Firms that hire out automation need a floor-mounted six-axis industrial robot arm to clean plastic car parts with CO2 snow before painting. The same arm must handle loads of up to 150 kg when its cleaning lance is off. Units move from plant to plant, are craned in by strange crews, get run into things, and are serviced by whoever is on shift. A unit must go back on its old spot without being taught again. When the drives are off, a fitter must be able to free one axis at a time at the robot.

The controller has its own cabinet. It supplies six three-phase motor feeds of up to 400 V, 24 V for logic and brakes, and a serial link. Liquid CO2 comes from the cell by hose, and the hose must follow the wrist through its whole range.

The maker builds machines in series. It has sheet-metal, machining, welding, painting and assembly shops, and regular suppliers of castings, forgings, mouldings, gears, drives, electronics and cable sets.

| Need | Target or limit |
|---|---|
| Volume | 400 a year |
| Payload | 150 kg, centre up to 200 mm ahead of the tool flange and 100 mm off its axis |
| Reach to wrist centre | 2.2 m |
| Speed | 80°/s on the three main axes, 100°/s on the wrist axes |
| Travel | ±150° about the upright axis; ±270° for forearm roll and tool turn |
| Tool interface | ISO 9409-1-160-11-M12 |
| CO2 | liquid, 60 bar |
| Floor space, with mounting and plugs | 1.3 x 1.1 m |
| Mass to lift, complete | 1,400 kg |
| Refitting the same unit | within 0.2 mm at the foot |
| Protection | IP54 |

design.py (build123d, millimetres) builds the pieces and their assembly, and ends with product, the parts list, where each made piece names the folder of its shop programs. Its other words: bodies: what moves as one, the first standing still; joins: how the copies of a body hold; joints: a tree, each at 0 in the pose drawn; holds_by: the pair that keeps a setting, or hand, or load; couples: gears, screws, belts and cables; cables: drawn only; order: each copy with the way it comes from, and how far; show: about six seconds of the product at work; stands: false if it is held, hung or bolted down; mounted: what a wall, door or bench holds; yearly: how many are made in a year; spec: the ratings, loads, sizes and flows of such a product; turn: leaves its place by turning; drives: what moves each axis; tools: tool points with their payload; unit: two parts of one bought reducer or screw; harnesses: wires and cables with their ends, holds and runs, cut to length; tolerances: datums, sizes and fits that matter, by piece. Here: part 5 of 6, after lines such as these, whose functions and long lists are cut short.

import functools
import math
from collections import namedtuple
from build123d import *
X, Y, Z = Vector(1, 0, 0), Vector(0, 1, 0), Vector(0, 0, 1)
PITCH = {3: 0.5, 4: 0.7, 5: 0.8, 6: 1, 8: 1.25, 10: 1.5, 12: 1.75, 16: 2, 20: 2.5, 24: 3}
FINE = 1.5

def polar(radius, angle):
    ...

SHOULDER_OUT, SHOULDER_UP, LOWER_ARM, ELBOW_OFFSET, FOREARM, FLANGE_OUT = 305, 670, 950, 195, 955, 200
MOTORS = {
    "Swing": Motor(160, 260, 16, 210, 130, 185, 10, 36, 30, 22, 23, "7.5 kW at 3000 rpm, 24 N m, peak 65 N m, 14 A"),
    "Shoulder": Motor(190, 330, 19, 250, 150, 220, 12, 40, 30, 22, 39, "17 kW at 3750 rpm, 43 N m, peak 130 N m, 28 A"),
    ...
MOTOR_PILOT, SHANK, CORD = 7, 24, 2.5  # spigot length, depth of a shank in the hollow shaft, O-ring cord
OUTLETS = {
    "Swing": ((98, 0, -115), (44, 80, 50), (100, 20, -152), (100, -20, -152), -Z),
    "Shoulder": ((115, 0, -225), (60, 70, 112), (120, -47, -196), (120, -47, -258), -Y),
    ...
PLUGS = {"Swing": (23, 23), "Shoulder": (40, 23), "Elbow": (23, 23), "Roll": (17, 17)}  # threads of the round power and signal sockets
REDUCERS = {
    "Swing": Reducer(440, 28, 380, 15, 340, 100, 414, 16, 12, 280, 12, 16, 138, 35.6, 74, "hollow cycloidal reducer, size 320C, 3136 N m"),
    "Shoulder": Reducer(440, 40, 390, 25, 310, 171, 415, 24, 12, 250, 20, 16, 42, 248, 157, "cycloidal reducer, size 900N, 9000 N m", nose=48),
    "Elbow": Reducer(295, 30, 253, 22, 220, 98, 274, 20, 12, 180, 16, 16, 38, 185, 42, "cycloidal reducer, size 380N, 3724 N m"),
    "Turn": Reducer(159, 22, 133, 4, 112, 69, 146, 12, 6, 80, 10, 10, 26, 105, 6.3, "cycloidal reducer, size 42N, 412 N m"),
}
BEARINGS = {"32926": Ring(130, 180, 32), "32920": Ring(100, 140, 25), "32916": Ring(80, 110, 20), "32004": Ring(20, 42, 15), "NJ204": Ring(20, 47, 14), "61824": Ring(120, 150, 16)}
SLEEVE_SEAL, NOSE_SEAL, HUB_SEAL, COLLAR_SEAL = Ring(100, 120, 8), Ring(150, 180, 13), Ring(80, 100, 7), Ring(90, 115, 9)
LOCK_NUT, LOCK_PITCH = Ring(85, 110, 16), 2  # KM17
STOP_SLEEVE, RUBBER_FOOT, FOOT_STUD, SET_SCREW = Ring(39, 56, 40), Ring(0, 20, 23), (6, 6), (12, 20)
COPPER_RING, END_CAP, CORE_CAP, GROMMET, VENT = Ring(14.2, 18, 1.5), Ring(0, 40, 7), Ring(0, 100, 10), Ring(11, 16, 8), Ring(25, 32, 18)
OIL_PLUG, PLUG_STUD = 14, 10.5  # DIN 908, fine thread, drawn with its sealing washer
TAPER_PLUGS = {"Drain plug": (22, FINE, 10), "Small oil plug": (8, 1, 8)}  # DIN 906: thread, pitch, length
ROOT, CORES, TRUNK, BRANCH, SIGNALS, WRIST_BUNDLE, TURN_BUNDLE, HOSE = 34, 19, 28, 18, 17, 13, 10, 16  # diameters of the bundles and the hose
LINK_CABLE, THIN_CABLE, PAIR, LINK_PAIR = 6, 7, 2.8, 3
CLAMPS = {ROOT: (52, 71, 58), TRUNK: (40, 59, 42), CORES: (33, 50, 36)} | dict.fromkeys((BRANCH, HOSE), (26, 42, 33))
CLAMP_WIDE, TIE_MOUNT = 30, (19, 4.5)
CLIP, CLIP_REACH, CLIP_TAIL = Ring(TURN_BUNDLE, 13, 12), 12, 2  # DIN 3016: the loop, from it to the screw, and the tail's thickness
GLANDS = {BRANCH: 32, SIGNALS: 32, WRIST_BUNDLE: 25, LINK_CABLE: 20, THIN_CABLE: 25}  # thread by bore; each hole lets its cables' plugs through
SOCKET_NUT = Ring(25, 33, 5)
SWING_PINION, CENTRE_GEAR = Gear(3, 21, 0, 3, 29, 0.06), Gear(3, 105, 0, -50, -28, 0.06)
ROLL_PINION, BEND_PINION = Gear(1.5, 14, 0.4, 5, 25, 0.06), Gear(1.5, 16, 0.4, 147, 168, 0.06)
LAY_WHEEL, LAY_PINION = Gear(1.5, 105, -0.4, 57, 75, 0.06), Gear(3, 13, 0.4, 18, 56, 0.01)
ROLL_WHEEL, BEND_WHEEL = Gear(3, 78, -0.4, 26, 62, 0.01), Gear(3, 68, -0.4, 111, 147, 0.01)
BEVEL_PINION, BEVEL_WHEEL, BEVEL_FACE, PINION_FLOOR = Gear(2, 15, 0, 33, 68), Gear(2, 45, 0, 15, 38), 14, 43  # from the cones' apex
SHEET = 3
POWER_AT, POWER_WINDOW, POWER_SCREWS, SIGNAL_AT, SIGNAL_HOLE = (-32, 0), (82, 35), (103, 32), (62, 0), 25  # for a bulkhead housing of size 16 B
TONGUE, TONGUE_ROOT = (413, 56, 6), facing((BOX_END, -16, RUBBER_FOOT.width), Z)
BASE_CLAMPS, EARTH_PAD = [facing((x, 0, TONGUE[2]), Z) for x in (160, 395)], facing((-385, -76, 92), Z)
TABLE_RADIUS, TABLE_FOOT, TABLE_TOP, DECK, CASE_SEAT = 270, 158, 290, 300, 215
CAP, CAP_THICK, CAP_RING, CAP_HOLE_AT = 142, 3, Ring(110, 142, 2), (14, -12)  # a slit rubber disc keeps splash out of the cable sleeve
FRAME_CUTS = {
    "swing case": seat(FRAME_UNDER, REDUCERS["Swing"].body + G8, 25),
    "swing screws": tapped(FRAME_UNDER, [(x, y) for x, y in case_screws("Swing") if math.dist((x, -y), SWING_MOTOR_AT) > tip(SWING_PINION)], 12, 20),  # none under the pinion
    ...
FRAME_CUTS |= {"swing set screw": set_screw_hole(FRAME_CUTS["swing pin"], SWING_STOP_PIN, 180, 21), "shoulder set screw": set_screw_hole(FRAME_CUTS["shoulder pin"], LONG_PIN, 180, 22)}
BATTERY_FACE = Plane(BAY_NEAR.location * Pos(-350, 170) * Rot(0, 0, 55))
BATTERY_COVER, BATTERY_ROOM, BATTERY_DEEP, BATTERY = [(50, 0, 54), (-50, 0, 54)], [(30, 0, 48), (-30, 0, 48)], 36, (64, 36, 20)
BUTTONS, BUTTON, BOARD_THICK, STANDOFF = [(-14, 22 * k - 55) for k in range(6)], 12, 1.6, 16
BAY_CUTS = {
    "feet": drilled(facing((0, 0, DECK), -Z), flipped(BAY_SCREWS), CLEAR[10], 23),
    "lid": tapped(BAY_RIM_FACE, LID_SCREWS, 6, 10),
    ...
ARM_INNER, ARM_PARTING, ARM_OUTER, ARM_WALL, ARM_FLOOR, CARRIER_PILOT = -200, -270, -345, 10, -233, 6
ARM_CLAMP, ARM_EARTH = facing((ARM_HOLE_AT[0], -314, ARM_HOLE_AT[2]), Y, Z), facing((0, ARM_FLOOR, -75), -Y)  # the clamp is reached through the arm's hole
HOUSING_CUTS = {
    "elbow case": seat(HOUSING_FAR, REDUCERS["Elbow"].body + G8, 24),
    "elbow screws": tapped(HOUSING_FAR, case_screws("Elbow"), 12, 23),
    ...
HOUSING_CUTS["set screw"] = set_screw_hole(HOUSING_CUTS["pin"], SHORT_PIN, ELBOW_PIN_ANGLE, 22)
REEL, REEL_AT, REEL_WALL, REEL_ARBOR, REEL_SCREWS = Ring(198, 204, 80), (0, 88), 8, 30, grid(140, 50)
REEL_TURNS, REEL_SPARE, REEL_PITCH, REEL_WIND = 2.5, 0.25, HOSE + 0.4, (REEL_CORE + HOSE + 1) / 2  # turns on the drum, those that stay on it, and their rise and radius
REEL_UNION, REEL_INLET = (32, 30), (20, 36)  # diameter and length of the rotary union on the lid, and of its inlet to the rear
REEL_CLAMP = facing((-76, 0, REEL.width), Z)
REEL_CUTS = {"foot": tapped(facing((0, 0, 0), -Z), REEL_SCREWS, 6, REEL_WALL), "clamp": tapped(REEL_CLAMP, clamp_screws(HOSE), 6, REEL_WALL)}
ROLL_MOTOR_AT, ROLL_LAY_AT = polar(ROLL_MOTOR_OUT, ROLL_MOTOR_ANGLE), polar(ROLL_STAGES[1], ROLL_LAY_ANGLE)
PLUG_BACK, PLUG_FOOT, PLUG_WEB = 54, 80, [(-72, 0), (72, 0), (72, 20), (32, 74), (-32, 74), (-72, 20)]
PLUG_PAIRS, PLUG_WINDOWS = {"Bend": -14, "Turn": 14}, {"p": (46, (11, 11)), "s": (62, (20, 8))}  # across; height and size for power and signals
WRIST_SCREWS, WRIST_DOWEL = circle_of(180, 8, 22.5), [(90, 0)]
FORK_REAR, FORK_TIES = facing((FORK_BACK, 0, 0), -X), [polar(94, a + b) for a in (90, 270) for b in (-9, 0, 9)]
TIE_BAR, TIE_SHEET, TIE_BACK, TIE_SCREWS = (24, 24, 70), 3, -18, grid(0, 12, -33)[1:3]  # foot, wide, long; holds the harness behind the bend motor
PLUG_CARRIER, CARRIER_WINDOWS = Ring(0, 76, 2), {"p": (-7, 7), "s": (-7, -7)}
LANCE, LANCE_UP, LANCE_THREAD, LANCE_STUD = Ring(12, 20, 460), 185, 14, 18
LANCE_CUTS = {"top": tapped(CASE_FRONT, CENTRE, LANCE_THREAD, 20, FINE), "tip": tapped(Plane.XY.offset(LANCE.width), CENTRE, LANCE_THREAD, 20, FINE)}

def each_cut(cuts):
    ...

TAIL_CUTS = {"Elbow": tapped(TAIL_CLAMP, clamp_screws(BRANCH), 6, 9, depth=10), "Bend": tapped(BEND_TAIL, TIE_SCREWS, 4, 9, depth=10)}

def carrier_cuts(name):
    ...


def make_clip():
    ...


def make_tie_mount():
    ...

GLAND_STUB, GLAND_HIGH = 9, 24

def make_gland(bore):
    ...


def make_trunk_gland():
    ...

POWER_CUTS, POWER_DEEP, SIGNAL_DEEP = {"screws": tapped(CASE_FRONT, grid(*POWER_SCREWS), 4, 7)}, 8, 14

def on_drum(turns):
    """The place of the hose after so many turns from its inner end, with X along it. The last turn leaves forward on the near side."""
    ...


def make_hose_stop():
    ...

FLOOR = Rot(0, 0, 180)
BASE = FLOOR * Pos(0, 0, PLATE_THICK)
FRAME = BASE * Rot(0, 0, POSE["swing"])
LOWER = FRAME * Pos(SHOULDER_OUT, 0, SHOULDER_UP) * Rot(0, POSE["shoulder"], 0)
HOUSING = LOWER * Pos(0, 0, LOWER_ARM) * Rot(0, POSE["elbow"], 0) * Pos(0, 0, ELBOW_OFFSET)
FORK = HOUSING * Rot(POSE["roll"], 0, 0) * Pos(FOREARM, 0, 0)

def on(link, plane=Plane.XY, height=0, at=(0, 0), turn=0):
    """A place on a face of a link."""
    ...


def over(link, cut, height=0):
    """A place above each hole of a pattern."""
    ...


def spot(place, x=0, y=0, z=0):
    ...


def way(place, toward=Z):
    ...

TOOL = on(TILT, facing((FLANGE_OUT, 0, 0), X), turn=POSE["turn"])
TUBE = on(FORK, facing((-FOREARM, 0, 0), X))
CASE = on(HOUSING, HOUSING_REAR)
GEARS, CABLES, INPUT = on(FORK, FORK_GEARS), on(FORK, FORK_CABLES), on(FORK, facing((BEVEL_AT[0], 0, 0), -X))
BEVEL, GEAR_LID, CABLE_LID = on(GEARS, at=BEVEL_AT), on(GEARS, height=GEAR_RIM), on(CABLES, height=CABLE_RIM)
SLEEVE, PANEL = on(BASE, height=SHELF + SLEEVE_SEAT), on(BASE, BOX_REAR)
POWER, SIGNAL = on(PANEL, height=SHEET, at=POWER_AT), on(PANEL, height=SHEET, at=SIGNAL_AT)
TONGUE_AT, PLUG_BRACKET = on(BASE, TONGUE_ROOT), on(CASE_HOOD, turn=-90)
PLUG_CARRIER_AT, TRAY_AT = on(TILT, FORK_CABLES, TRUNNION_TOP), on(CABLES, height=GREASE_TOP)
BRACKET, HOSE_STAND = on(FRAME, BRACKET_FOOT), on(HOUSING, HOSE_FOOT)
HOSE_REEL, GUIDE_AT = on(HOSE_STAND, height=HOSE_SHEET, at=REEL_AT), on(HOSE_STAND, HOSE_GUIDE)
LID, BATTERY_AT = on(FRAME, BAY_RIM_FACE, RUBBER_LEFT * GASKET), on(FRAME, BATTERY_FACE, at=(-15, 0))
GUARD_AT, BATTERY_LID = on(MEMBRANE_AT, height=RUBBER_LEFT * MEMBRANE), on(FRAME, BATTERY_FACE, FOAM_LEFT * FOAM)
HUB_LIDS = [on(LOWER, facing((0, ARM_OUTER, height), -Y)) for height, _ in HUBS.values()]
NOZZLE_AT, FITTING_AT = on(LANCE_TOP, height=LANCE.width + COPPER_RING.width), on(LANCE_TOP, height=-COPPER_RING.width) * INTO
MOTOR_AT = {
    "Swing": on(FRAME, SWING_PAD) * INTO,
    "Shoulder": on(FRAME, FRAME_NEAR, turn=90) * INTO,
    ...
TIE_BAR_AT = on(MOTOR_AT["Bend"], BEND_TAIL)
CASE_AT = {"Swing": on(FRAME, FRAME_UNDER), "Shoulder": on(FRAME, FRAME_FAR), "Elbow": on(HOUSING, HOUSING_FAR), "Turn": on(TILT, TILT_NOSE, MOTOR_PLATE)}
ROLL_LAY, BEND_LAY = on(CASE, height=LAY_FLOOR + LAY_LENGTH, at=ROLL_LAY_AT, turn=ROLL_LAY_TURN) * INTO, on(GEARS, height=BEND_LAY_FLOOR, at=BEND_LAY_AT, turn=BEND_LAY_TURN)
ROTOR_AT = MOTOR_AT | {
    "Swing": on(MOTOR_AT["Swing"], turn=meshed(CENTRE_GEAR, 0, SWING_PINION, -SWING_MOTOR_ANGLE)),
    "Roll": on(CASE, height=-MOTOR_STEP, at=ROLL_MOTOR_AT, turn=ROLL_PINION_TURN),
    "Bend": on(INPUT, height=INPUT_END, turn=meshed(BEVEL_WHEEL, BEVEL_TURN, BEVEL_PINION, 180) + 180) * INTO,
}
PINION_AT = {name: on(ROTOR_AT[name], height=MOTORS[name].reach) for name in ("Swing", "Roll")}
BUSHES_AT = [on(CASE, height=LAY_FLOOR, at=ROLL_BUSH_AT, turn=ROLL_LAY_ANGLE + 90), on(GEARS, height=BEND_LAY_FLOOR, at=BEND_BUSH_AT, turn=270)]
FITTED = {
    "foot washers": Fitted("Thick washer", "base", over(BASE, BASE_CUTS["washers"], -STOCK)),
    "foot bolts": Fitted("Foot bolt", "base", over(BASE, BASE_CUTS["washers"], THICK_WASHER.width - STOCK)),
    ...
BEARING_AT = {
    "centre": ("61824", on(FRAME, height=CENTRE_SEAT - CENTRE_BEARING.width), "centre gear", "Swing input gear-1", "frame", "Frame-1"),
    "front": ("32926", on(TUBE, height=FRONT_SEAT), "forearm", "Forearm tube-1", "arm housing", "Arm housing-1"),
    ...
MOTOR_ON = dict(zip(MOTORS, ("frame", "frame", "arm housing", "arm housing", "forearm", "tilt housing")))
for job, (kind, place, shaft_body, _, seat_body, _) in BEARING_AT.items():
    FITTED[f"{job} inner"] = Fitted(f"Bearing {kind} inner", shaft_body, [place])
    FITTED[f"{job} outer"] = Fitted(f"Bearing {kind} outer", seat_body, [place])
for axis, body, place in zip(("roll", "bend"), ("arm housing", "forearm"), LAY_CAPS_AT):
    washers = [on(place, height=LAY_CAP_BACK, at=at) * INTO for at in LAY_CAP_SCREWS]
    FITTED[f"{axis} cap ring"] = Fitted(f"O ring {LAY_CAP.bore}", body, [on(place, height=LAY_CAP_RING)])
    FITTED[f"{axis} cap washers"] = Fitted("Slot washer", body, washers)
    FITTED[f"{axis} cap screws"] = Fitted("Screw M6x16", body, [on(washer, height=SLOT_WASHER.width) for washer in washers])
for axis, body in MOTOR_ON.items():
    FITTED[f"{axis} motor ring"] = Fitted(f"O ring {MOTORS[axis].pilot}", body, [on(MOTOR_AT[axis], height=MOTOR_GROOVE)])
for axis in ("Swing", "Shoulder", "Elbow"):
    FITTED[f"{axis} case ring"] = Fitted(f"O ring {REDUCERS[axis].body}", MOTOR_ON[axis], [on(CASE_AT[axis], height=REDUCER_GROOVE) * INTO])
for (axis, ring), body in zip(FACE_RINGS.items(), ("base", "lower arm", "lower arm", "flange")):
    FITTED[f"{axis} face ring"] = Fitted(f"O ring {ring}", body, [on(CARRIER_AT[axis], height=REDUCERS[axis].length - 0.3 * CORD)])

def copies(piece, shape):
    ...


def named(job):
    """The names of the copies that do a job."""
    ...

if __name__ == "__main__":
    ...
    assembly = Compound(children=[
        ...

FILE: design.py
        *copies("Hose stop", make_hose_stop()),  # Hose stop
        *copies("Cable clip", make_clip()),  # Cable clip
        *copies("Tie mount", make_tie_mount()),  # Tie mount
        *copies("Trunk gland", make_trunk_gland()),  # Trunk gland
        *copies("Wrist gland", make_gland(WRIST_BUNDLE)),  # Wrist gland
        *copies("Bay gland", make_gland(SIGNALS)),  # Bay gland
        *copies("Branch gland", make_gland(BRANCH)),  # Branch gland
        *copies("Link gland", make_gland(LINK_CABLE)),  # Link gland
        *copies("Signal gland", make_gland(THIN_CABLE)),  # Signal gland
    ])

# ---------------------------------------------------------------- pieces

ORANGE, DARK = "#e2702a paint", "dark grey paint"
IRON, CAST_ALLOY, GEAR_STEEL = "ductile iron", "aluminium A356", "case-hardening steel 16MnCr5"
MADE = [
    (IRON, ORANGE, ["Base", "Frame", "Lower arm", "Arm housing", "Gear case", "Forearm tube", "Wrist fork", "Tilt housing"]),
    (IRON, "cast iron", ["Input cartridge"]),
    (CAST_ALLOY, ORANGE, ["Board bay", "Battery cover", "Hub cover", "Gear cover", "Cable hood", "Wrist gear cover", "Wrist cable cover", "Tilt cap"]),
    (GEAR_STEEL, "steel", ["Swing pinion", "Roll pinion", "Layshaft", "Lay wheel", "Roll wheel", "Bevel shaft", "Bend wheel"]),
    ("steel C45", "steel", ["Bevel cartridge", "Trunnion", "Eccentric bush"]),
    ("steel C45", "nickel", ["Tool flange"]),
    ("steel C45", "blackened steel", ["Guide sleeve", "Stop block", "Motor plate"]),
    ("alloy steel 42CrMo4", "blackened steel", ["Elbow stop pin", "Shoulder stop pin"]),
    ("alloy steel 42CrMo4", "steel", ["Input shaft"]),
    ("steel C45", "blackened steel", ["Cable sleeve"]),
    ("structural steel S355", "blackened steel", ["Stop pin"]),
    ("structural steel S355", "steel", ["Bearing spacer"]),
    ("mild steel S235", DARK, ["Floor plate", "Base lid", "Harness bracket"]),
    ("mild steel S235", "zinc steel", ["Connector plate", "Clamp tongue", "Cap ring", "Plug bracket", "Tie bar"]),
    ("aluminium 5052-H32", ORANGE, ["Bay lid", "Button guard"]),
    ("aluminium 6061-T6", "aluminium", ["Tool plate", "Lance jaw"]),
    ("stainless steel 304", "stainless steel", ["Hose bracket", "Lance", "Nozzle"]),
    ("brass C260", "brass", ["Bevel shim", "Input shim"]),
    ("rubber NBR", "black rubber", ["Bay gasket", "Button membrane", "Sleeve cap"]),
    ("foam", "black rubber", ["Battery gasket"]),
    ("FR4", "green plastic", ["Measurement board", "Brake board"]),
    ("steel C45", ORANGE, ["Eccentric cap"]),
    ("steel C45", "steel", ["Coupling rod"]),
    ("aluminium 5052-H32", "aluminium", ["Cable tray", "Plug carrier"]),
    ("PA6", "white plastic", ["Tube liner"]),
]


def thread(d, pitch, z0, z1, male=True):
    return [{"male": male, "d": d, "pitch": pitch, "from": [0, 0, z0], "to": [0, 0, z1]}]


def threads(cuts):
    return [{"male": False, "d": cut.d, "pitch": cut.pitch, "from": spot(place), "to": spot(place, z=-cut.thread)} for cut in each_cut(cuts) if cut.kind == "tap" for place in over(Pos(), cut)]


def bought(name, material="steel", finish="steel", **more):
    return {"bought": name, "material": material, "finish": finish, **more}


PIECES = {name: {"folder": name.lower().replace(" ", "_"), "material": material, "finish": finish} for material, finish, names in MADE for name in names}
PIECES["Frame"]["threads"], PIECES["Arm housing"]["threads"], PIECES["Lance"]["threads"] = threads(FRAME_CUTS), threads(HOUSING_CUTS), threads(LANCE_CUTS)
PIECES["Nozzle"]["threads"] = thread(LANCE_THREAD, FINE, 0, -LANCE_STUD)
PIECES |= {entry.piece: {"bought": entry.piece.replace("Screw", "ISO4762")} for entry in FITTED.values() if entry.piece.startswith("Screw")}
PIECES |= {entry.piece: bought(f"ORING {int(entry.piece[7:]) - 4}x{CORD}", "rubber NBR", "black rubber") for entry in FITTED.values() if entry.piece.startswith("O ring")}
PIECES |= {entry.piece: bought(f"parallel key DIN 6885 A {entry.piece[4:]}") for entry in FITTED.values() if entry.piece.startswith("Key")}
for axis, motor in MOTORS.items():
    for part, share in (("stator", 0.66), ("rotor", 0.22), ("brake", 0.1), ("resolver", 0.02)):
        finish = ORANGE if part == "stator" else "steel"
        PIECES[f"{axis} {part}"] = bought(f"{axis.lower()} AC servo motor 400 V, {motor.rating}, with 24 V brake, resolver and thermistor", finish=finish, grams=round(1000 * share * motor.kg))
for axis, unit in REDUCERS.items():
    gear_share = {"Swing": 0.14, "Shoulder": 0.015}.get(axis, 0.03)
    for part, share in (("case", 0.34), ("carrier", 0.66 - gear_share), ("input gear", gear_share)):
        PIECES[f"{axis} {part}"] = bought(f"{unit.name}, {unit.ratio}:1, with main bearings and seal", finish=ORANGE if part == "case" else "steel", grams=round(1000 * share * unit.kg))
    PIECES[f"{axis} carrier"]["threads"] = threads(carrier_cuts(axis))
for kind, size in BEARINGS.items():
    rolling = {"3": "taper roller", "6": "deep groove ball", "N": "cylindrical roller"}[kind[0]]
    PIECES[f"Bearing {kind} inner"] = PIECES[f"Bearing {kind} outer"] = bought("{} bearing {}, {} x {} x {}".format(rolling, kind, *size))
for name, size in (("Sleeve", SLEEVE_SEAL), ("Nose", NOSE_SEAL), ("Hub", HUB_SEAL), ("Collar", COLLAR_SEAL)):
    PIECES[f"{name} seal"] = bought("radial shaft lip seal {} x {} x {}".format(*size), "rubber FKM", "black rubber")
for name, bore in (("Root", ROOT), ("Core", CORES), ("Trunk", TRUNK), ("Branch", BRANCH), ("Hose", HOSE)):
    PIECES[f"{name} clamp"] = bought(f"two-part cable clamp DIN 3015, bore {bore}", "PP", "light grey plastic" if name == "Hose" else "black plastic")
# A slit insert seals round each jacketed cable by itself; one bore is drawn for all
for name, bore, insert in (("Bay", SIGNALS, "4-hole"), ("Branch", BRANCH, "4-hole"), ("Wrist", WRIST_BUNDLE, "plain"), ("Link", LINK_CABLE, "5-hole"), ("Signal", THIN_CABLE, "reducing")):
    PIECES[f"{name} gland"] = bought(f"split cable gland M{GLANDS[bore]}x{FINE}, bore {bore}, with {insert} sealing insert", "PA6", "black plastic", threads=thread(GLANDS[bore], FINE, 0, -GLAND_STUB))
for name, (size, pitch, length) in TAPER_PLUGS.items():
    PIECES[name] = bought(f"taper plug DIN 906 M{size}x{pitch}", finish="zinc steel", threads=thread(size, pitch, 0, -length))
for axis, cut in TAIL_CUTS.items():
    PIECES[f"{axis} stator"]["threads"] = threads({axis: cut})
ROTARY_UNION = "ball-bearing rotary union M14x1.5 for liquid CO2, 100 bar"
SPRING_REEL = "enclosed spring hose reel without ratchet, pull 15 to 25 N, with rotary union for liquid CO2, 100 bar"
PIECES |= {
    "Bevel pinion": bought("hardened and lapped bevel pinion, module 2, 15 teeth"),
    "Bevel wheel": bought("hardened and lapped bevel wheel, module 2, 45 teeth"),
    "Lock nut": bought("shaft nut M85x2 with locking insert, size KM17", threads=thread(LOCK_NUT.bore, LOCK_PITCH, 0, LOCK_NUT.width, False)),
    "Oil plug": bought("oil plug DIN 908 M14x1.5 with seal", finish="zinc steel", threads=thread(OIL_PLUG, FINE, 0, -PLUG_STUD)),
    "Damper": bought("polyurethane stop buffer 56 x 40 on a steel core", "polyurethane", "black plastic", grams=340),
    "Stop sleeve": bought("polyurethane buffer sleeve 39 x 56 x 40", "polyurethane rubber", "black rubber"),
    "Buffer": bought("polyurethane stop pad 70 x 30 x 17, 95 Shore A, on a steel plate", "polyurethane", "black plastic", grams=140),
    "Rubber foot": bought("rubber buffer 20 x 23 with stud M6", "rubber NBR", "black rubber", threads=thread(FOOT_STUD[0], PITCH[FOOT_STUD[0]], 0, -FOOT_STUD[1])),
    "Vent": bought("pressure-equalising vent plug M25x1.5 with membrane and seal", "brass", "brass", grams=45, threads=thread(VENT.bore, FINE, 0, -GLAND_STUB)),
    "Cable clip": bought(f"rubber-lined cable clip DIN 3016, bore {TURN_BUNDLE}, band 12", finish="zinc steel", grams=6),
    "Slot washer": {"bought": "ISO7089 M6"},
    "Set screw": {"bought": "ISO4026 M{}x{}".format(*SET_SCREW)},
    "Trunk gland": bought(f"split cable gland with flange, bore {TRUNK}, with 9-hole sealing insert", "PA6", "black plastic"),
    "Tube shim": bought("shim washer DIN 988 100 x 120 x 1"),
    "Dowel 6x20": {"bought": "ISO2338 6x20"},
    "Dowel 12x24": bought("hardened dowel pin ISO 8734, 12 m6 x 24"),
    "Diamond pin": bought("hardened diamond locating pin, head 12 f7 x 11.5, shank 8 m6 x 12"),
    "Tilt shim": bought("shim washer DIN 988 80 x 100 x 0.5"),
    "Shaft shim": bought("shim washer 20 x 25 x 1"),
    "Copper ring": bought("sealing washer DIN 7603 A 14 x 18 x 1.5", "copper", "copper"),
    "End cap": bought("sealing end cap 40 x 7", "rubber NBR", "black rubber"),
    "Core cap": bought("sealing end cap 100 x 10", "rubber NBR", "black rubber"),
    "Grommet": bought("push-in grommet, hole 16, bore 11", "rubber NBR", "black rubber"),
    "Tie mount": bought("cable tie mount 19 x 19 for bonding", "PA6", "black plastic"),
    "Circlip": bought("circlip DIN 471 20x1.2", "spring steel", "blackened steel"),
    "Washer M6": bought("wide washer DIN 440 6.6"),
    "Thick washer": bought("thick hardened washer 25 x 48 x 8", finish="blackened steel"),
    "Foot bolt": {"bought": "ISO4017 M24x70", "finish": "blackened steel"},
    "Standoff": bought("hexagon spacer M4 x 16, tapped through", "brass", "nickel", threads=thread(4, PITCH[4], 0, STANDOFF, False)),
    "Brake button": bought("sealed push button for boards, 12 mm, 24 V 2 A", "PA6", "black plastic", grams=5),
    "Battery": bought("lithium battery pack 3.6 V 7.2 Ah, primary cells with fuse and lead", "PVC", "blue plastic", grams=60),
    "Power socket": bought("heavy-duty connector size 16 B, 32 poles and earth, 500 V 16 A, with screen clamps, potted back, bulkhead housing and hood", "aluminium", "light grey paint", grams=480, threads=threads(POWER_CUTS)),
    "Signal socket": bought("M23 connector for the 24 V supply and the serial link, 6 poles, 20 A, panel socket with potted back, and plug", "zinc", "nickel", grams=160, threads=thread(SIGNAL_HOLE, FINE, 0, -SIGNAL_DEEP)),
    "Socket nut": bought("lock nut M25x1.5", "brass", "nickel", threads=thread(SIGNAL_HOLE, FINE, 0, 5, False)),
    "Hose fitting": bought(ROTARY_UNION, "stainless steel 316", "stainless steel", threads=thread(LANCE_THREAD, FINE, 0, -LANCE_STUD)),
    "Hose tail": bought(ROTARY_UNION, "stainless steel 316", "stainless steel"),
    "Reel case": bought(SPRING_REEL, "aluminium", "light grey paint", grams=1800, threads=threads(REEL_CUTS)),
    "Reel drum": bought(SPRING_REEL, grams=2200),
    "Guide bush": bought("male bush M25x1.5 with rounded bore 19", "POM", "light grey plastic", threads=thread(SOCKET_NUT.bore, FINE, 0, -GLAND_STUB)),
    "Hose stop": bought(f"two-part hose stop, bore {HOSE}", "PA6", "light grey plastic"),
}

# ---------------------------------------------------------------- bodies, joins and joints


def first(*pieces):
    return [f"{piece}-1" for piece in pieces]


BODIES = {
    "base": first("Floor plate", "Base", "Swing carrier", "Connector plate", "Clamp tongue"),
    "frame": first("Frame", "Swing case", "Shoulder case", "Stop pin", "Shoulder stop pin", "Board bay", "Bay gasket", "Bay lid", "Button membrane", "Button guard",
                   "Measurement board", "Brake board", "Battery", "Battery gasket", "Battery cover", "Harness bracket", "Sleeve cap", "Cap ring"),
    "lower arm": first("Lower arm", "Shoulder carrier", "Elbow carrier", "Hub cover") + ["Hub cover-2"],
    "arm housing": first("Arm housing", "Elbow case", "Gear case", "Gear cover", "Cable hood", "Hose bracket", "Reel case", "Plug bracket", "Elbow stop pin", "Eccentric bush", "Eccentric cap", "Coupling rod"),
    "forearm": first("Forearm tube", "Roll wheel", "Lock nut", "Wrist fork", "Wrist gear cover", "Wrist cable cover", "Input cartridge", "Input shim", "Bevel cartridge", "Bevel shim", "Tie bar",
                     "Tube liner", "Cable tray") + ["Eccentric bush-2", "Eccentric cap-2", "Coupling rod-2"],
    "tilt housing": first("Tilt housing", "Bend wheel", "Trunnion", "Plug carrier", "Tilt cap", "Motor plate", "Turn case"),
    "flange": first("Tool flange", "Turn carrier", "Tool plate", "Lance jaw", "Lance", "Nozzle", "Hose fitting") + ["Lance jaw-2"],
    "centre gear": first("Swing input gear"),
    "swing rotor": first("Swing rotor", "Swing pinion"),
    "shoulder rotor": first("Shoulder rotor", "Shoulder input gear"),
    "elbow rotor": first("Elbow rotor", "Elbow input gear"),
    "roll layshaft": first("Layshaft", "Lay wheel"),
    "roll rotor": first("Roll rotor", "Roll pinion"),
    "bend layshaft": ["Layshaft-2", "Lay wheel-2"],
    "bevel shaft": first("Bevel shaft", "Bearing spacer", "Bevel wheel"),
    "bend rotor": first("Bend rotor", "Input shaft", "Bevel pinion"),
    "turn rotor": first("Turn rotor", "Turn input gear"),
    "reel": first("Reel drum"),
    "swivel": first("Hose tail"),
}
for axis, body in MOTOR_ON.items():
    BODIES[body] += first(f"{axis} stator", f"{axis} brake", f"{axis} resolver")
for job, entry in FITTED.items():
    BODIES[entry.body] += named(job)

PRESSED_INTO = {
    "sleeve seal": "Frame-1", "nose seal": "Arm housing-1", "tail seal": "Gear cover-1", "gear seal": "Wrist fork-1", "cable seal": "Wrist fork-1", "end cap": "Tool flange-1", "grommet": "Board bay-1",
    "case dowel": "Arm housing-1", "cover dowels": "Gear case-1", "wrist dowel": "Wrist fork-1", "gear dowels": "Wrist fork-1", "wheel dowels": "Bend wheel-1", "tool pin": "Tool plate-1", "stop sleeve": "Stop pin-1",
    "collar seal": "Wrist fork-1", "core caps": "Lower arm-1",
}
for job, (_, _, _, shaft, _, housing) in BEARING_AT.items():
    PRESSED_INTO |= {f"{job} inner": shaft, f"{job} outer": housing}
del PRESSED_INTO["centre outer"]  # its load stands still, so it slides into its seat as the reducer goes on
SHANKS = {"Swing": "Swing pinion", "Shoulder": "Shoulder input gear", "Elbow": "Elbow input gear", "Roll": "Roll pinion", "Turn": "Turn input gear"}
JOINS = [
    *[[name, host, "press"] for job, host in PRESSED_INTO.items() for name in named(job)],  # outer rings in milled seats also get retaining compound
    *[[*first(shank, f"{axis} rotor"), "press"] for axis, shank in SHANKS.items()],  # put in chilled, so that no force reaches the motor's bearings
    *[[f"Lay wheel-{k}", f"Layshaft-{k}", "press"] for k in (1, 2)],  # shrunk on, warm wheel over chilled shaft
    *[[*first(wheel, shaft), "press"] for wheel, shaft in (("Roll wheel", "Forearm tube"), ("Bevel wheel", "Bevel shaft"), ("Bevel pinion", "Input shaft"))],  # shrunk on likewise; the fit carries the peak torque, and the key is its safeguard
    ["Tube liner-1", "Forearm tube-1", "glue"],
    ["Clamp tongue-1", "Connector plate-1", "weld"],
    *[[name, "Brake board-1", "solder"] for name in named("buttons")],
    ["Circlip-1", "Input shaft-1", "snap"],
    [*named("motor mount"), "Bend stator-1", "glue"], [*named("fork mount"), "Wrist fork-1", "glue"],
    ["Battery-1", "Board bay-1", "glue"],  # on self-adhesive hook-and-loop tape, so that it can be changed
]

# Each axis: the body that it stands on, the body that it moves, a place on it and its direction there.
# Ranges are the controller's. Axes 1, 2, 3 and 5 have buffered stops just past them; axes 4 and 6 turn more than once round and have none.
AXES = {
    "swing": ("base", "frame", on(BASE, height=CASE_SEAT), Z),
    "shoulder": ("frame", "lower arm", LOWER * Pos(0, ARM_INNER, 0), Y),
    "elbow": ("lower arm", "arm housing", LOWER * Pos(0, ARM_INNER, LOWER_ARM), Y),
    "roll": ("arm housing", "forearm", HOUSING, X),
    "bend": ("forearm", "tilt housing", FORK, Y),
    "turn": ("tilt housing", "flange", TOOL, Z),
}
# Each shaft: the body that bears it, a place on it, its direction, what it follows, the ratio, and the two gears.
SHAFTS = {
    "centre gear": ("frame", CASE_AT["Swing"], -Z, "swing", -REDUCERS["Swing"].ratio, "Swing input gear-1", "Swing carrier-1"),
    "swing rotor": ("frame", ROTOR_AT["Swing"], -Z, "centre gear", -CENTRE_GEAR.teeth / SWING_PINION.teeth, "Swing pinion-1", "Swing input gear-1"),
    "shoulder rotor": ("frame", ROTOR_AT["Shoulder"], -Z, "shoulder", REDUCERS["Shoulder"].ratio, "Shoulder input gear-1", "Shoulder carrier-1"),
    "elbow rotor": ("arm housing", ROTOR_AT["Elbow"], -Z, "elbow", -REDUCERS["Elbow"].ratio, "Elbow input gear-1", "Elbow carrier-1"),
    "roll layshaft": ("arm housing", ROLL_LAY, Z, "roll", -ROLL_WHEEL.teeth / LAY_PINION.teeth, "Layshaft-1", "Roll wheel-1"),
    "roll rotor": ("arm housing", ROTOR_AT["Roll"], -Z, "roll layshaft", -LAY_WHEEL.teeth / ROLL_PINION.teeth, "Roll pinion-1", "Lay wheel-1"),
    "bend layshaft": ("forearm", BEND_LAY, -Z, "bend", -BEND_WHEEL.teeth / LAY_PINION.teeth, "Layshaft-2", "Bend wheel-1"),
    "bevel shaft": ("forearm", BEVEL, -Z, "bend layshaft", -LAY_WHEEL.teeth / BEND_PINION.teeth, "Bevel shaft-1", "Lay wheel-2"),
    "bend rotor": ("forearm", ROTOR_AT["Bend"], Z, "bevel shaft", -BEVEL_WHEEL.teeth / BEVEL_PINION.teeth, "Bevel pinion-1", "Bevel wheel-1"),
    "turn rotor": ("tilt housing", ROTOR_AT["Turn"], Z, "turn", REDUCERS["Turn"].ratio, "Turn input gear-1", "Turn carrier-1"),
}
# At the joint: rated and peak torque in N m, the lesser of motor through gearing and of reducer; speed in degrees a second.
# A cycloidal reducer passes on 85%, a pair of gears 97.5%. The controller's current limit sets the shoulder's peak.
DRIVES = {"swing": (3100, 7800, 100), "shoulder": (9000, 17500, 90), "elbow": (3700, 9300, 90), "roll": (780, 1900, 150), "bend": (760, 1800, 120), "turn": (410, 1020, 190)}

# ---------------------------------------------------------------- order of assembly


def put(names, place=None, travel=60, toward=Z):
    """One step: these pieces or groups come in along the axis of a place."""
    names = [name if name[0] == "@" or name[-2] == "-" else f"{name}-1" for name in names.split(", ")]
    return {"put": names} | ({"from": way(place, toward), "travel": travel} if place is not None else {})


def fit(*jobs, travel=70, toward=Z):
    """A step for the standard parts of each job."""
    return [{"put": named(job), "from": way(FITTED[job].places[0], toward), "travel": travel} for job in jobs]


def fit_singly(job, travel=70):
    """A step for each copy, where they come from different sides."""
    return [{"put": [name], "from": way(place), "travel": travel} for name, place in zip(named(job), FITTED[job].places)]


def bearing(job, toward=Z, travel=70):
    return {"put": named(f"{job} inner") + named(f"{job} outer"), "from": way(BEARING_AT[job][1], toward), "travel": travel}


def group(name, *steps):
    return {"group": name, "steps": list(steps)}


def motor_groups(axis):
    """A motor with its O-ring and, where it has one, its keyed pinion or input gear."""
    steps = [put(f"{axis} stator, {axis} rotor, {axis} brake, {axis} resolver"), *fit(f"{axis} motor ring")]
    if axis not in SHANKS:
        return [group(f"{axis} motor", *steps)]
    if axis not in PINION_AT:
        return [group(f"{axis} motor", *steps, put(SHANKS[axis], MOTOR_AT[axis]))]
    return [group(f"{axis} pinion", put(f"{axis} pinion"), *fit(f"{axis} key")), group(f"{axis} motor", *steps, put(f"@{axis} pinion", MOTOR_AT[axis]))]


def mount_motor(axis):
    return [put(f"@{axis} motor", MOTOR_AT[axis], 400, -Z), *fit(f"{axis} motor", travel=400)]


def reducer_group(axis):
    return group(f"{axis} reducer", put(f"{axis} case, {axis} carrier" + ", Swing input gear" * (axis == "Swing")), *fit(f"{axis} case ring", f"{axis} face ring", travel=160), *[bearing("centre")] * (axis == "Swing"))


def mount_reducer(axis):
    return [put(f"@{axis} reducer", CASE_AT[axis], 320), *fit(f"{axis} case", travel=240)]


def layshaft_group(axis, copy, place):
    return group(f"{axis} layshaft", put(f"Layshaft-{copy}"), *fit(f"{axis} lay key"), put(f"Lay wheel-{copy}", place), *fit(f"{axis} lay head inner", f"{axis} lay foot inner", toward=-Z))


def eccentric_groups(axis, copy, in_bush, in_cap):
    """Bush and cap get the outer rings of the layshaft's bearings on the bench."""
    return [group(f"{axis} bush", put(f"Eccentric bush-{copy}"), *fit(f"{axis} lay {in_bush} outer")),
            group(f"{axis} cap", put(f"Eccentric cap-{copy}"), *fit(f"{axis} lay {in_cap} outer", f"{axis} cap ring"))]


def set_mesh(axis, copy):
    """Rod and cap go in through the shut cover; the cap is turned to the right play and clamped."""
    return [put(f"Coupling rod-{copy}", BUSHES_AT[copy - 1], 120), put(f"@{axis} cap", BUSHES_AT[copy - 1]), *fit(f"{axis} cap washers", f"{axis} cap screws")]


ORDER = [
    *[step for axis in MOTORS for step in motor_groups(axis)],
    *[reducer_group(axis) for axis in ("Swing", "Shoulder", "Elbow")],
    group("turn drive", put("Motor plate"), *mount_motor("Turn")),
    group("tilt unit", put("Tilt housing"), put("@turn drive", TOOL, 210), put("Turn case, Turn carrier", TOOL, 90), *fit("Turn case", "Turn face ring", travel=100), put("Tool flange", TOOL), *fit("Turn carrier", "end cap"),
          put("Tilt cap", TOOL, 60, -Z), *fit("tilt cap"), *fit_singly("turn oil")),
    # The tilt bearings' cones are pressed onto their hubs on the bench, and their cups into the fork, after the seals that lie behind them; the hubs then slide in.
    group("bend wheel", put("Bend wheel"), *fit("gear cheek inner", "wheel dowels", toward=-Z)),
    group("trunnion", put("Trunnion"), *fit("tilt shim", "cable cheek inner", toward=-Z)),
    group("bevel set", put("Bevel cartridge"), put("Bevel shim", BEVEL, 80, -Z), bearing("bevel head"), put("Bevel shaft", BEVEL, 110), put("Bearing spacer", BEVEL, 90, -Z), bearing("bevel foot", -Z), *fit("bevel key"),
          put("Bevel wheel", BEVEL, 40, -Z), *fit("bevel washer", "bevel screw")),
    group("input shaft", put("Input shaft"), bearing("input head"), *fit("circlip", "Bend key")),
    group("input set", put("Input cartridge"), put("Input shim", INPUT, 220, -Z), put("@input shaft", INPUT, 260), *fit("shaft shim", toward=-Z), bearing("input foot", -Z), *fit("input key"),
          put("Bevel pinion", INPUT, 40, -Z), *fit("input screw")),
    layshaft_group("bend", 2, BEND_LAY),
    *eccentric_groups("bend", 2, "foot", "head"),
    group("plug carrier", put("Plug carrier"), *fit("clip post", "post screw")),
    group("wrist", put("Wrist fork"), *fit("gear seal", "cable seal", "gear cheek outer", "cable cheek outer"), *fit_singly("buffers", 30), *fit_singly("buffer screws", 30), put("@bend bush", GEARS), put("@tilt unit", FORK, 260, X),
          put("@bend wheel", GEARS, 90), *fit("bend wheel", travel=90), put("@trunnion", CABLES), *fit("trunnion"), *fit("collar seal", toward=-Z), put("Cable tray", CABLES),
          put("@plug carrier", CABLES), *fit("plug carrier", "carrier clip", "clip screw", "tray clip", "tray"), put("@bevel set", GEARS, 150), *fit("cartridge"),
          put("@input set", INPUT, 260), *mount_motor("Bend"), *fit("motor mount", "fork mount", travel=90), put("Tie bar", TIE_BAR_AT), *fit("tie bar", travel=210),
          put("@bend layshaft", GEARS, 80), *fit("gear dowels"), put("Wrist gear cover", GEARS), *fit("wrist gear cover"), *set_mesh("bend", 2), *fit("wrist oil", "wrist dowel")),
    group("base", put("Base"), put("Stop block", BASE), *fit("stop block", "drain plug")),
    group("stop pin", put("Stop pin"), *fit("stop sleeve")),
    group("sleeve", put("Cable sleeve"), *fit("sleeve ring", travel=210)),
    group("pedestal", put("Frame"), *fit("sleeve seal", travel=140), *mount_reducer("Swing"), put("@stop pin", FRAME, 160, -Z), *fit("swing set screw"), put("@base", BASE, 120, -Z), *fit("Swing carrier", travel=150),
          put("@sleeve", BASE, 310, -Z), *fit("sleeve", travel=120)),
    group("panel", put("Connector plate"), put("Clamp tongue", PANEL, 30, -Z), put("Power socket, Signal socket", PANEL), *fit("power socket", "socket nut", travel=200), *fit("base clamps", "base clamp screws", "tongue foot")),
    group("lower arm", put("Lower arm"), *fit("core caps", "dampers", "damper screws")),
    # The nose seal rides in on the tube, and a split ring behind the collar drives it home
    group("tube", put("Forearm tube"), put("Tube liner", TUBE, 440, -Z), *fit("nose seal", travel=460), bearing("front", -Z, 440), *fit("tube key")),
    layshaft_group("roll", 1, ROLL_LAY),
    *eccentric_groups("roll", 1, "head", "foot"),
    group("gear cover", put("Gear cover"), *fit("tail seal", "case oil")),
    group("upper arm", put("Arm housing"), put("@tube", TUBE, 450), bearing("rear", -Z, 130), *fit("tube shim", travel=130, toward=-Z), *fit("case dowel", travel=130), put("Gear case", CASE, 120), *fit("gear case", travel=130),
          put("@roll bush", CASE, 110), put("@roll layshaft", CASE, 110), put("Roll wheel", CASE, 110), put("Lock nut", CASE), *fit("cover dowels"), put("@gear cover", CASE), *fit("gear cover"), *set_mesh("roll", 1),
          {"put": ["@Roll motor"], "path": [way(MOTOR_AT["Roll"], -90 * Z), way(CASE, Vector(*ROLL_MOTOR_AT))]}, *fit("Roll motor", travel=250),
          *mount_reducer("Elbow"), put("Elbow stop pin", CASE_AT["Elbow"], 170), *fit("elbow set screw")),
    group("plug bracket", put("Plug bracket"), *fit("wrist gland", "wrist gland nut")),
    group("bay", put("Board bay"), *fit("grommet"), put("Measurement board", FRAME, 320), *fit("main board", travel=320), put("Battery", on(FRAME, BATTERY_FACE))),
    group("bay lid", put("Brake board"), *fit("buttons", "standoffs", "brake board"), put("Bay lid", LID), put("Button membrane", LID), put("Button guard", LID), *fit("standoff screws", "vent", "vent nut")),
    group("tool plate", put("Tool plate"), *fit("tool pin", toward=-Z)),
    group("hose stand", put("Hose bracket"), put("Reel case, Reel drum", HOSE_REEL, 100), *fit("hose reel", "hose clamp", "hose clamp screws", "guide bush", "guide nut", "hose stop", travel=50)),

    put("Floor plate"), put("Guide sleeve-1, Guide sleeve-2", BASE), put("@pedestal", BASE), *fit("foot washers", "foot bolts", travel=180),
    *mount_motor("Swing"), *fit("frame oil"), *mount_reducer("Shoulder"), put("Shoulder stop pin", CASE_AT["Shoulder"], 330), *fit("shoulder set screw"),
    put("Harness bracket", FRAME, 200, -Y), *fit("bracket", travel=40),
    put("@lower arm", LOWER, 120, -Y), *fit("Shoulder carrier", travel=180), *mount_motor("Shoulder"), *fit("cheek oil"),
    put("@upper arm", LOWER, 120, Y), *fit("Elbow carrier", travel=180), *mount_motor("Elbow"), *fit("drum oil"),
    put("@wrist", TUBE, 480),
    *[{"put": [name], "path": [way(TUBE, -50 * Z), way(on(FORK, FORK_REAR), Vector(at))]} for name, at in zip(named("wrist"), WRIST_SCREWS)],
    put("@plug bracket", CASE), *fit("plug bracket", travel=90),
    # The main harness is fed in at the base, plugs first, and through cap ring, hub covers and hood; its clamps, glands and covers close behind it.
    {"put": ["@panel"], "path": [way(BASE, -310 * X), way(BASE, 22 * Z), way(BASE, -130 * X)]}, *fit("connector plate", "earth"),
    put("Sleeve cap", FRAME, 40), put("Cap ring", FRAME, 40), *fit("cap", "riser clamp", "riser clamp screws", "shoulder clamp", "shoulder clamp screws"),
    {"put": ["@bay"], "path": [way(FRAME, 20 * Z), way(FRAME, -400 * X)]}, *fit("bay", travel=350), *fit("bay gland", "link gland", "motor glands", travel=20),
    *fit("arm clamp", "arm clamp screws", "arm earth", travel=130), put("Hub cover-1, Hub cover-2", HUB_LIDS[0]), *fit("hub covers", "hub glands", "hub gland screws"),
    *fit("nose clamp", "nose clamp screws", "tail clamp", "tail clamp screws"), put("Cable hood", CASE, 90), *fit("hood", "hood gland", travel=110),
    put("Wrist cable cover", CABLES), *fit("wrist cable cover"), put("Base lid", BASE), *fit("base lid"),

    put("Battery gasket", BATTERY_LID), put("Battery cover", BATTERY_LID), *fit("battery cover"), put("Bay gasket", LID), put("@bay lid", LID), *fit("bay lid"),
    put("@tool plate", TOOL), *fit("tool plate"), put("Lance jaw-1", TOOL), put("Lance", TOOL), put("Lance jaw-2", TOOL), *fit("jaws"),
    *fit("nozzle ring", "fitting ring"), put("Nozzle", NOZZLE_AT), put("Hose fitting, Hose tail", FITTING_AT),
    put("@hose stand", HOSE_STAND, 160), *fit("hose bracket", travel=160),
]

# ---------------------------------------------------------------- wiring
# The controller stands in its own cabinet. Its two-channel stop circuit cuts the motor feeds, and BRK on its DC side, so the brakes close.
# Rails: six three-phase feeds, 400 V, 3.5 to 28 A, from the controller's drives through the power socket.
#        +24V, 1 A, and BRK, 24 V 4 A, from the controller through the signal socket to the measurement board.
#        +15V, 0.1 A, +5V, 0.2 A, and +3V3 from the regulators on that board; VBAT, 3.6 V, from the battery, for the turn counts.
# Each motor has a screened four-core cable, and the shoulder's has two side by side. Their jackets begin under the riser clamp: from the power
# socket to there the feeds are loose, fine-stranded PTFE cores, greased, in one wide copper braid, and twist 570 degrees a metre along axis 1,
# half of what they bear. The braid joins the screens to the socket's earthed frame; their other ends are clamped to the shells of the round plugs.
# The serial link has a screened 120 ohm pair to itself, apart from the 24 V and brake wires.
# A motor's resolver, thermistor and brake share a cable of five pairs from
# J1 to J6 of the measurement board, which earths the screen by pin 11. The wrist has a harness of its own, of loose fine wires and thin
# screened pairs in a greased sleeve, which twists along the roll axis, and crosses axis 5 as a flat coil between two clips.
# The brake board feeds each brake through a fuse of its own,
# from BRK, or from +24V by its button. The base, the lower arm and each motor have an earth wire of their own.

FEEDS = {"Swing": (4, 14), "Shoulder": (4, 14), "Elbow": (4, 14), "Roll": (1, 6), "Bend": (1, 5.5), "Turn": (1, 3.5)}  # mm2 and amps of a core
FEED_CABLES = ["Swing", "Shoulder", "Shoulder", "Elbow", "Roll", "Bend", "Turn"]  # in the order of the power socket's pins
BRAKE_AMPS = 0.6
LINK_NETS = [("+24V", "red", 1), ("GND", "blue", 4.6), ("BRK", "brown", 3.6), ("A", "white", 0.1), ("B", "green", 0.1), ("SCREEN", "grey", 0)]
BRAKE_NETS = [("+24V", "red", BRAKE_AMPS), ("GND", "blue", BRAKE_AMPS), ("BRK", "brown", 3.6), *[(f"B{n}", "white", BRAKE_AMPS) for n in range(1, 7)]]
IN_BAY, ON_BENCH, UNDER_HOOD = named("bay")[0], named("tie bar")[0], named("plug bracket")[0]  # steps of the order


def feedback_nets(n):
    """The nets on the pins of a motor's signal plug."""
    return [f"EXC{(n + 2) // 3}", "GND", f"SIN{n}", "GND", f"COS{n}", "GND", f"PTC{n}", f"PTC{n + 1}" if n < 6 else "GND", f"B{n}", "GND", "SCREEN"]


def number(axis):
    return list(MOTORS).index(axis) + 1


def small_plug(kind):
    return {"p": "Mini-Fit 2x2", "s": "Micro-Fit 2x6"}[kind]


def motor_end(axis, kind):
    """The plug on a motor; kind is p for power or s for signals."""
    *_, power_at, signal_at, out = OUTLETS[axis]
    signal = kind == "s"
    plug = f"M{PLUGS[axis][signal]} {12 if signal else 4 * FEED_CABLES.count(axis)}" if axis in PLUGS else small_plug(kind)
    end = {"on": f"{axis} stator-1", "at": spot(MOTOR_AT[axis], *(signal_at if signal else power_at)), "out": way(MOTOR_AT[axis], out), "row": way(MOTOR_AT[axis], Z if out == X else X)}
    return {f"{kind}{number(axis)}": end | ({"by": "lead", "pitch": 1.2 if signal else 2} if axis == "Turn" else {"by": plug, "keyed": "numbered sleeves"})}


def carrier_end(kind, side, other):
    """One half of a plug pair on the trunnion."""
    name, at = f"t{kind}", spot(PLUG_CARRIER_AT, *CARRIER_WINDOWS[kind], PLUG_CARRIER.width / 2)
    return {name: {"on": "Plug carrier-1", "by": small_plug(kind), "at": at, "out": way(PLUG_CARRIER_AT, side * Z), "row": way(PLUG_CARRIER_AT, X), "mates": f"{other}.{name}"}}


def pair_end(axis, kind, side, other):
    """One half of a plug pair in the bracket under the hood."""
    name, at = f"x{kind}{number(axis)}", spot(PLUG_BRACKET, PLUG_BACK - SHEET / 2, PLUG_PAIRS[axis], PLUG_WINDOWS[kind][0])
    return {name: {"on": "Plug bracket-1", "by": small_plug(kind), "at": at, "out": way(PLUG_BRACKET, side * X), "row": way(PLUG_BRACKET, Y), "mates": f"{other}.{name}", "keyed": "numbered sleeves", "after": "@panel"}}


def board_end(n):
    return {f"j{n}": {"board": "Measurement board-1", "ref": f"J{n}", "keyed": "numbered sleeves", "after": IN_BAY}}


def power_cores(axis):
    n, amps = number(axis), FEEDS[axis][1]
    return enumerate([(f"U{n}", "black", amps), (f"V{n}", "brown", amps), (f"W{n}", "grey", amps), ("PE", "green-yellow", 0)], 1)


def signal_cores(axis):
    colours = "white brown green yellow grey pink blue red black violet orange".split()
    return [[net, str(pin), str(pin), colour, BRAKE_AMPS if pin in (9, 10) else 0.05] for pin, (net, colour) in enumerate(zip(feedback_nets(number(axis)), colours), 1)]


def far_end(axis, kind):
    return "x" * (axis in PLUG_PAIRS) + f"{kind}{number(axis)}"


def loose_cores(k, axis):
    return [[net, f"power.{4 * k + pin}", f"jackets.{4 * k + pin}", f"{FEEDS[axis][0]} mm2 flex PTFE 600 V {colour}", amps] for pin, (net, colour, amps) in power_cores(axis)]


def power_cable(k, axis):
    cores = [[net, str(4 * k + pin), str(4 * FEED_CABLES[:k].count(axis) + pin), colour, amps] for pin, (net, colour, amps) in power_cores(axis)]
    return {"kind": f"4x{FEEDS[axis][0]} screened robot cable 600 V", "from": "jackets", "to": far_end(axis, "p"), "cores": cores}


def signal_cable(axis):
    return {"kind": "11x0.25 twisted-pair screened robot cable", "d": THIN_CABLE, "from": f"j{number(axis)}", "to": far_end(axis, "s"), "cores": signal_cores(axis)}  # the last core is the drain wire


def wrist_wires(axis, start, end):
    """The motor's wires, and the drain wire that the pairs' screens are soldered to; start and end each name a power and a signal end."""
    feeds = [[net, f"{start[0]}.{pin}", f"{end[0]}.{pin}", f"{FEEDS[axis][0]} mm2 flex PTFE 600 V {colour}", amps] for pin, (net, colour, amps) in power_cores(axis)]
    return [*feeds, ["SCREEN", f"{start[1]}.11", f"{end[1]}.11", "0.25 mm2 flex PTFE orange", 0]]


def wrist_pairs(axis, start, end):
    return [{"kind": "2x0.14 twisted-pair screened PTFE robot cable", "d": PAIR, "from": start[1], "to": end[1], "cores": signal_cores(axis)[k:k + 2]} for k in range(0, 10, 2)]


def clamped(job, bore, copy=0):
    place = FITTED[job].places[copy]
    return {"by": named(job)[copy], "at": spot(place, z=CLAMPS[bore][2] / 2), "along": way(place, X), "after": named(job)[copy]}


def clipped(job):
    place = FITTED[job].places[0]
    return {"by": named(job)[0], "at": spot(place, 0, CLIP_REACH, CLIP.outside / 2), "along": way(place, X)}


def glanded(job, copy=0):
    place = FITTED[job].places[copy]
    return {"by": named(job)[copy], "at": spot(place, z=(GLAND_HIGH - GLAND_STUB) / 2), "along": way(place), "after": named(job)[copy]}


def tied(job):
    place = FITTED[job].places[0]
    return {"tie": named(job)[0], "at": spot(place, z=TIE_MOUNT[1] + 6), "along": way(place, X)}


def led(link, *points):
    return [spot(link, *p) for p in points]


RISER = FITTED["riser clamp"].places[0]
WRIST_ENDS = {"Bend": (("xp5", "xs5"), ("p5", "s5")), "Turn": (("xp6", "xs6"), ("tp", "ts"))}
LEAD_ENDS = ("tp", "ts"), ("p6", "s6")
COIL = [(*polar(radius, angle), 9) for radius, angle in ((80, 100), (80, 40), (80, -20), (80, -80), (76, -140), (55, -195))]
HARNESSES = [
    {"name": "Main", "after": "@panel",
     "ends": {
         "power": {"on": "Power socket-1", "by": "heavy-duty 32", "amps": 16, "at": spot(POWER, z=-POWER_DEEP), "out": way(POWER, -Z), "row": way(POWER, X), "fitted_in_place": True},
         "signal": {"on": "Signal socket-1", "by": "solder", "pitch": 3, "at": spot(SIGNAL, z=-SIGNAL_DEEP), "out": way(SIGNAL, -Z), "row": way(SIGNAL, X)},
         "jackets": {"body": "frame", "by": "strip", "at": spot(RISER, -CLAMP_WIDE, 0, CLAMPS[ROOT][2] / 2), "along": way(RISER, X), "after": named("riser clamp")[0]},
         "bond": {"on": named("arm earth")[0], "by": "ring M6", "at": spot(on(LOWER, ARM_EARTH)), "out": way(LOWER), "row": way(LOWER, -Y), "after": named("arm earth")[0]},
         **{name: end for axis in PLUGS for name, end in motor_end(axis, "p").items()}, **motor_end("Elbow", "s"), **motor_end("Roll", "s"),
         **{name: end for axis in PLUG_PAIRS for kind in "ps" for name, end in pair_end(axis, kind, 1, "Wrist").items()},
         **{name: end for n in range(3, 8) for name, end in board_end(n).items()}},
     "holds": {
         "base": clamped("base clamps", CORES) | {"after": "@panel"}, "well": clamped("base clamps", CORES, 1) | {"after": "@panel"}, "riser": clamped("riser clamp", ROOT), "frame": clamped("shoulder clamp", TRUNK),
         "tongue": {"tie": "Clamp tongue-1", "at": spot(TONGUE_AT, 280, 0, TONGUE[2] + CORES / 2 + 0.5), "along": way(TONGUE_AT, X)},
         "link": glanded("link gland"), "bay": glanded("bay gland"), "shoulder": glanded("hub glands"), "arm": clamped("arm clamp", TRUNK), "elbow": glanded("hub glands", 1),
         "nose": clamped("nose clamp", TRUNK), "tail": clamped("tail clamp", BRANCH), "hood": glanded("hood gland")},
     "runs": [
         ["power", 97, "base"], ["signal", 180, "base"],
         {"via": ["base", 121, "tongue", 116, "well", 430, *led(BASE, (-15, -14, 65), (2, -12, 130), (*CAP_HOLE_AT, DECK)), "jackets"], "cover": "braid"}, {"via": ["jackets", 31, "riser"], "cover": "shrink"},
         {"via": ["riser", 135, "link", 475, *led(FRAME, (-200, -90, 490)), "j7"], "cover": "sleeve"},
         {"via": ["riser", 385, *led(FRAME, (45, 0, 570), (0, 80, 610)), "p1"], "cover": "orange sleeve"},
         {"via": ["riser", 450, *led(FRAME, (45, 25, 520), (50, 180, 545)), "p2"], "cover": "orange sleeve"},
         {"via": ["riser", 200, "frame"], "cover": "braid"}, {"via": ["bay", 130, "frame"], "cover": "braid"},
         *[[f"j{n}", length, *led(FRAME, (-230, -96, 545)), "bay"] for n, length in ((3, 465), (4, 455), (5, 475), (6, 465))],
         {"via": ["frame", 740, *led(FRAME, (55, -390, 542), (180, -545, 605)), "shoulder"], "cover": "braid"},
         ["shoulder", 175, "bond"],
         {"via": ["shoulder", 510, *led(LOWER, (0, -272, 110)), "arm", 585, *led(LOWER, (0, -272, 840)), "elbow"], "cover": "ties"},
         {"via": ["elbow", 995, *led(HOUSING, (90, -510, -125), (215, -410, -10), (235, -220, 90)), "nose"], "cover": "braid"},
         ["nose", 325, *led(HOUSING, (105, 125, 70)), "p3"], ["nose", 370, *led(HOUSING, (100, 160, 80)), "s3"],
         ["nose", 365, *led(HOUSING, (135, 75, 185), (130, 10, 235)), "p4"], ["nose", 360, *led(HOUSING, (145, 70, 180), (135, -10, 220)), "s4"],
         {"via": ["nose", 550, *led(HOUSING, (120, 150, 60), (115, 260, -80)), "tail", 555, *led(HOUSING, (-160, 230, -230), (-300, 70, -235)), "hood"], "cover": "braid"},
         *[["hood", length, far_end(axis, kind)] for axis in PLUG_PAIRS for kind, length in (("p", 73), ("s", 76))]],
     "wires": [
         *[wire for k, axis in enumerate(FEED_CABLES) for wire in loose_cores(k, axis)], ["PE", f"power.{4 * len(FEED_CABLES) + 1}", "bond.1", "4 mm2 flex green-yellow"],
         *[[net, f"signal.{pin}", f"j7.{pin}", f"{0.75 if amps else 0.25} mm2 flex PTFE {colour}", amps] for pin, (net, colour, amps) in enumerate(LINK_NETS, 1) if net not in ("A", "B")]],
     "cables": [
         *[power_cable(k, axis) for k, axis in enumerate(FEED_CABLES)], *[signal_cable(axis) for axis in list(MOTORS)[2:]],
         {"kind": "2x0.14 twisted-pair screened PTFE robot cable, 120 ohm", "d": LINK_PAIR, "from": "signal", "to": "j7",
          "cores": [[net, str(pin), str(pin), colour, amps] for pin, (net, colour, amps) in enumerate(LINK_NETS, 1) if net in ("A", "B")]}]},
    # Laid on the wrist's bench; its tail is drawn through the tube as the wrist goes on.
    {"name": "Wrist", "after": ON_BENCH,
     "ends": {name: end for kind in "ps" for ends in (motor_end("Bend", kind), carrier_end(kind, 1, "Turn leads"), *[pair_end(axis, kind, -1, "Main") for axis in PLUG_PAIRS]) for name, end in ends.items()},
     "holds": {
         "gland": glanded("wrist gland") | {"after": UNDER_HOOD},
         "tube": {"tie": "Tie bar-1", "at": spot(TIE_BAR_AT, TIE_BACK + WRIST_BUNDLE / 2 + 0.2, 0, TIE_BAR[2] - 10), "along": way(FORK, X)},
         "motor": tied("motor mount"), "fork": tied("fork mount"), "tray": clipped("tray clip"), "trunnion": clipped("carrier clip")},
     "runs": [
         *[[far_end(axis, kind), length, "gland"] for axis in PLUG_PAIRS for kind, length in (("p", 65), ("s", 80))],
         {"via": ["gland", 472, "tube"], "cover": "sleeve"},
         ["tube", 50, "p5"], ["tube", 53, "s5"],
         {"via": ["tube", 260, *led(FORK, (-705, 58, 0)), "motor", 272, *led(FORK, (-470, 61, 0), (-420, 61, 0)), "fork"], "cover": "sleeve"},
         {"via": ["fork", 208, *led(FORK, (-205, 85, -12)), "tray", 645, *led(TRAY_AT, *COIL), "trunnion"], "cover": "sleeve"},
         {"via": ["trunnion", 59, *led(PLUG_CARRIER_AT, (19, -15, 23), (4, -7, 23)), "tp"], "dressed": True}, ["trunnion", 60, *led(PLUG_CARRIER_AT, (16, -21, 22)), "ts"]],
     "wires": [wire for axis, ends in WRIST_ENDS.items() for wire in wrist_wires(axis, *ends)],
     "cables": [pair for axis, ends in WRIST_ENDS.items() for pair in wrist_pairs(axis, *ends)]},
    # The leads reach out of the trunnion to be snapped into the carrier, and curl up in its bore.
    {"name": "Turn leads", "after": "Cable tray-1", "ends": {name: end for kind in "ps" for name, end in (motor_end("Turn", kind) | carrier_end(kind, -1, "Wrist")).items()},
     "runs": [[f"{kind}6", 103, *led(PLUG_CARRIER_AT, *[(*polar(15, start - 90 * k), 8 * k - 49) for k in range(3)]), f"t{kind}"] for kind, start in (("p", 20), ("s", 170))],
     "wires": wrist_wires("Turn", *LEAD_ENDS), "cables": wrist_pairs("Turn", *LEAD_ENDS)},
    *[{"name": f"{axis} feedback", "after": IN_BAY, "ends": board_end(n) | motor_end(axis, "s"), "holds": {"gland": glanded("motor glands", n - 1)},
       "runs": [[f"j{n}", 510, *led(FRAME, (x - 60, -130, 560)), "gland"], {"via": ["gland", length, f"s{n}"], "cover": "orange sleeve"}], "cables": [signal_cable(axis)]}
      for n, length, axis, (x, _) in zip((1, 2), (195, 490), MOTORS, BAY_CUTS["motor glands"].points)],
    {"name": "Earth", "after": named("earth")[0],
     "ends": {"terminal": {"on": "Power socket-1", "by": "ferrule", "at": spot(POWER, -39, 0, -POWER_DEEP), "out": way(POWER, -Z)},
              "stud": {"on": named("earth")[0], "by": "ring M6", "at": spot(on(BASE, EARTH_PAD)), "out": way(BASE, -X), "row": way(BASE)}},
     "runs": [["terminal", 82, "stud"]], "wires": [["PE", "terminal.1", "stud.1", "4 mm2 flex green-yellow"]]},
    {"name": "Brake link", "after": "Bay gasket-1", "ends": {"j8": {"board": "Measurement board-1", "ref": "J8"}, "buttons": {"board": "Brake board-1", "ref": "J1"}},
     "runs": [{"via": ["j8", 380, "buttons"], "cover": "sleeve"}],
     "wires": [[net, f"j8.{pin}", f"buttons.{pin}", f"AWG20 {colour}", amps] for pin, (net, colour, amps) in enumerate(BRAKE_NETS, 1)]},
    {"name": "Battery", "after": IN_BAY,
     "ends": board_end(9) | {"cells": {"on": "Battery-1", "by": "lead", "at": spot(BATTERY_AT, BATTERY[0] / 2, 0, BATTERY[2] / 2), "out": way(BATTERY_AT, X), "row": way(BATTERY_AT, Y)}},
     "runs": [["cells", 250, *led(on(FRAME, BATTERY_FACE), (58, 0, -4), (58, 0, -50)), "j9"]],
     "wires": [["VBAT", "cells.1", "j9.1", "AWG24 red", 0.01], ["GND", "cells.2", "j9.2", "AWG24 black", 0.01]]},
]

# The CO2 valve belongs to the cell. Both hoses are braided PTFE, bore 6, in a smooth sleeve that bends to a radius of 80
# The feed is fixed at the valve and on the reel. It is 3.3 m long, where the sweep needs 2.7; the arm draws the rest from a loose bight on the floor
FEED_HOSE = {"d": HOSE, "finish": "light grey plastic", "through": [
    ["base", spot(FLOOR, -1140, 330, HOSE / 2), way(FLOOR, -Y)],
    ["base", spot(FLOOR, -1140, -130, HOSE / 2), way(FLOOR, -Y)],
    ["base", spot(FLOOR, -940, -330, HOSE / 2), way(FLOOR, X)],
    ["base", spot(FLOOR, -740, -160, HOSE / 2), way(FLOOR, Vector(0.2, 0.98, 0))],
    ["base", spot(FLOOR, -650, 60, 260), way(FLOOR, Vector(0.14, 0, 0.99))],
    ["base", spot(FLOOR, -590, 60, 900), way(FLOOR)],
    ["arm housing", spot(HOUSING, -385, 70, -60), way(HOUSING)],
    ["arm housing", spot(HOUSING, -245, 100, 200), way(HOUSING, Vector(0.97, 0, 0.24))],
    *[["arm housing", spot(HOSE_REEL, x, 0, REEL.width + CLAMPS[HOSE][2] / 2), way(HOUSING, X)] for x in (REEL_CLAMP.origin.X - CLAMP_WIDE / 2, -REEL_INLET[1])],
]}
# The lance's hose runs from the drum through the guide bush. A stop clamped on it keeps a free loop, and the turns on the drum serve the whole range of axes 4 to 6
WOUND = [HOSE_REEL * on_drum(k / 8) for k in range(round(8 * REEL_TURNS) + 1)]
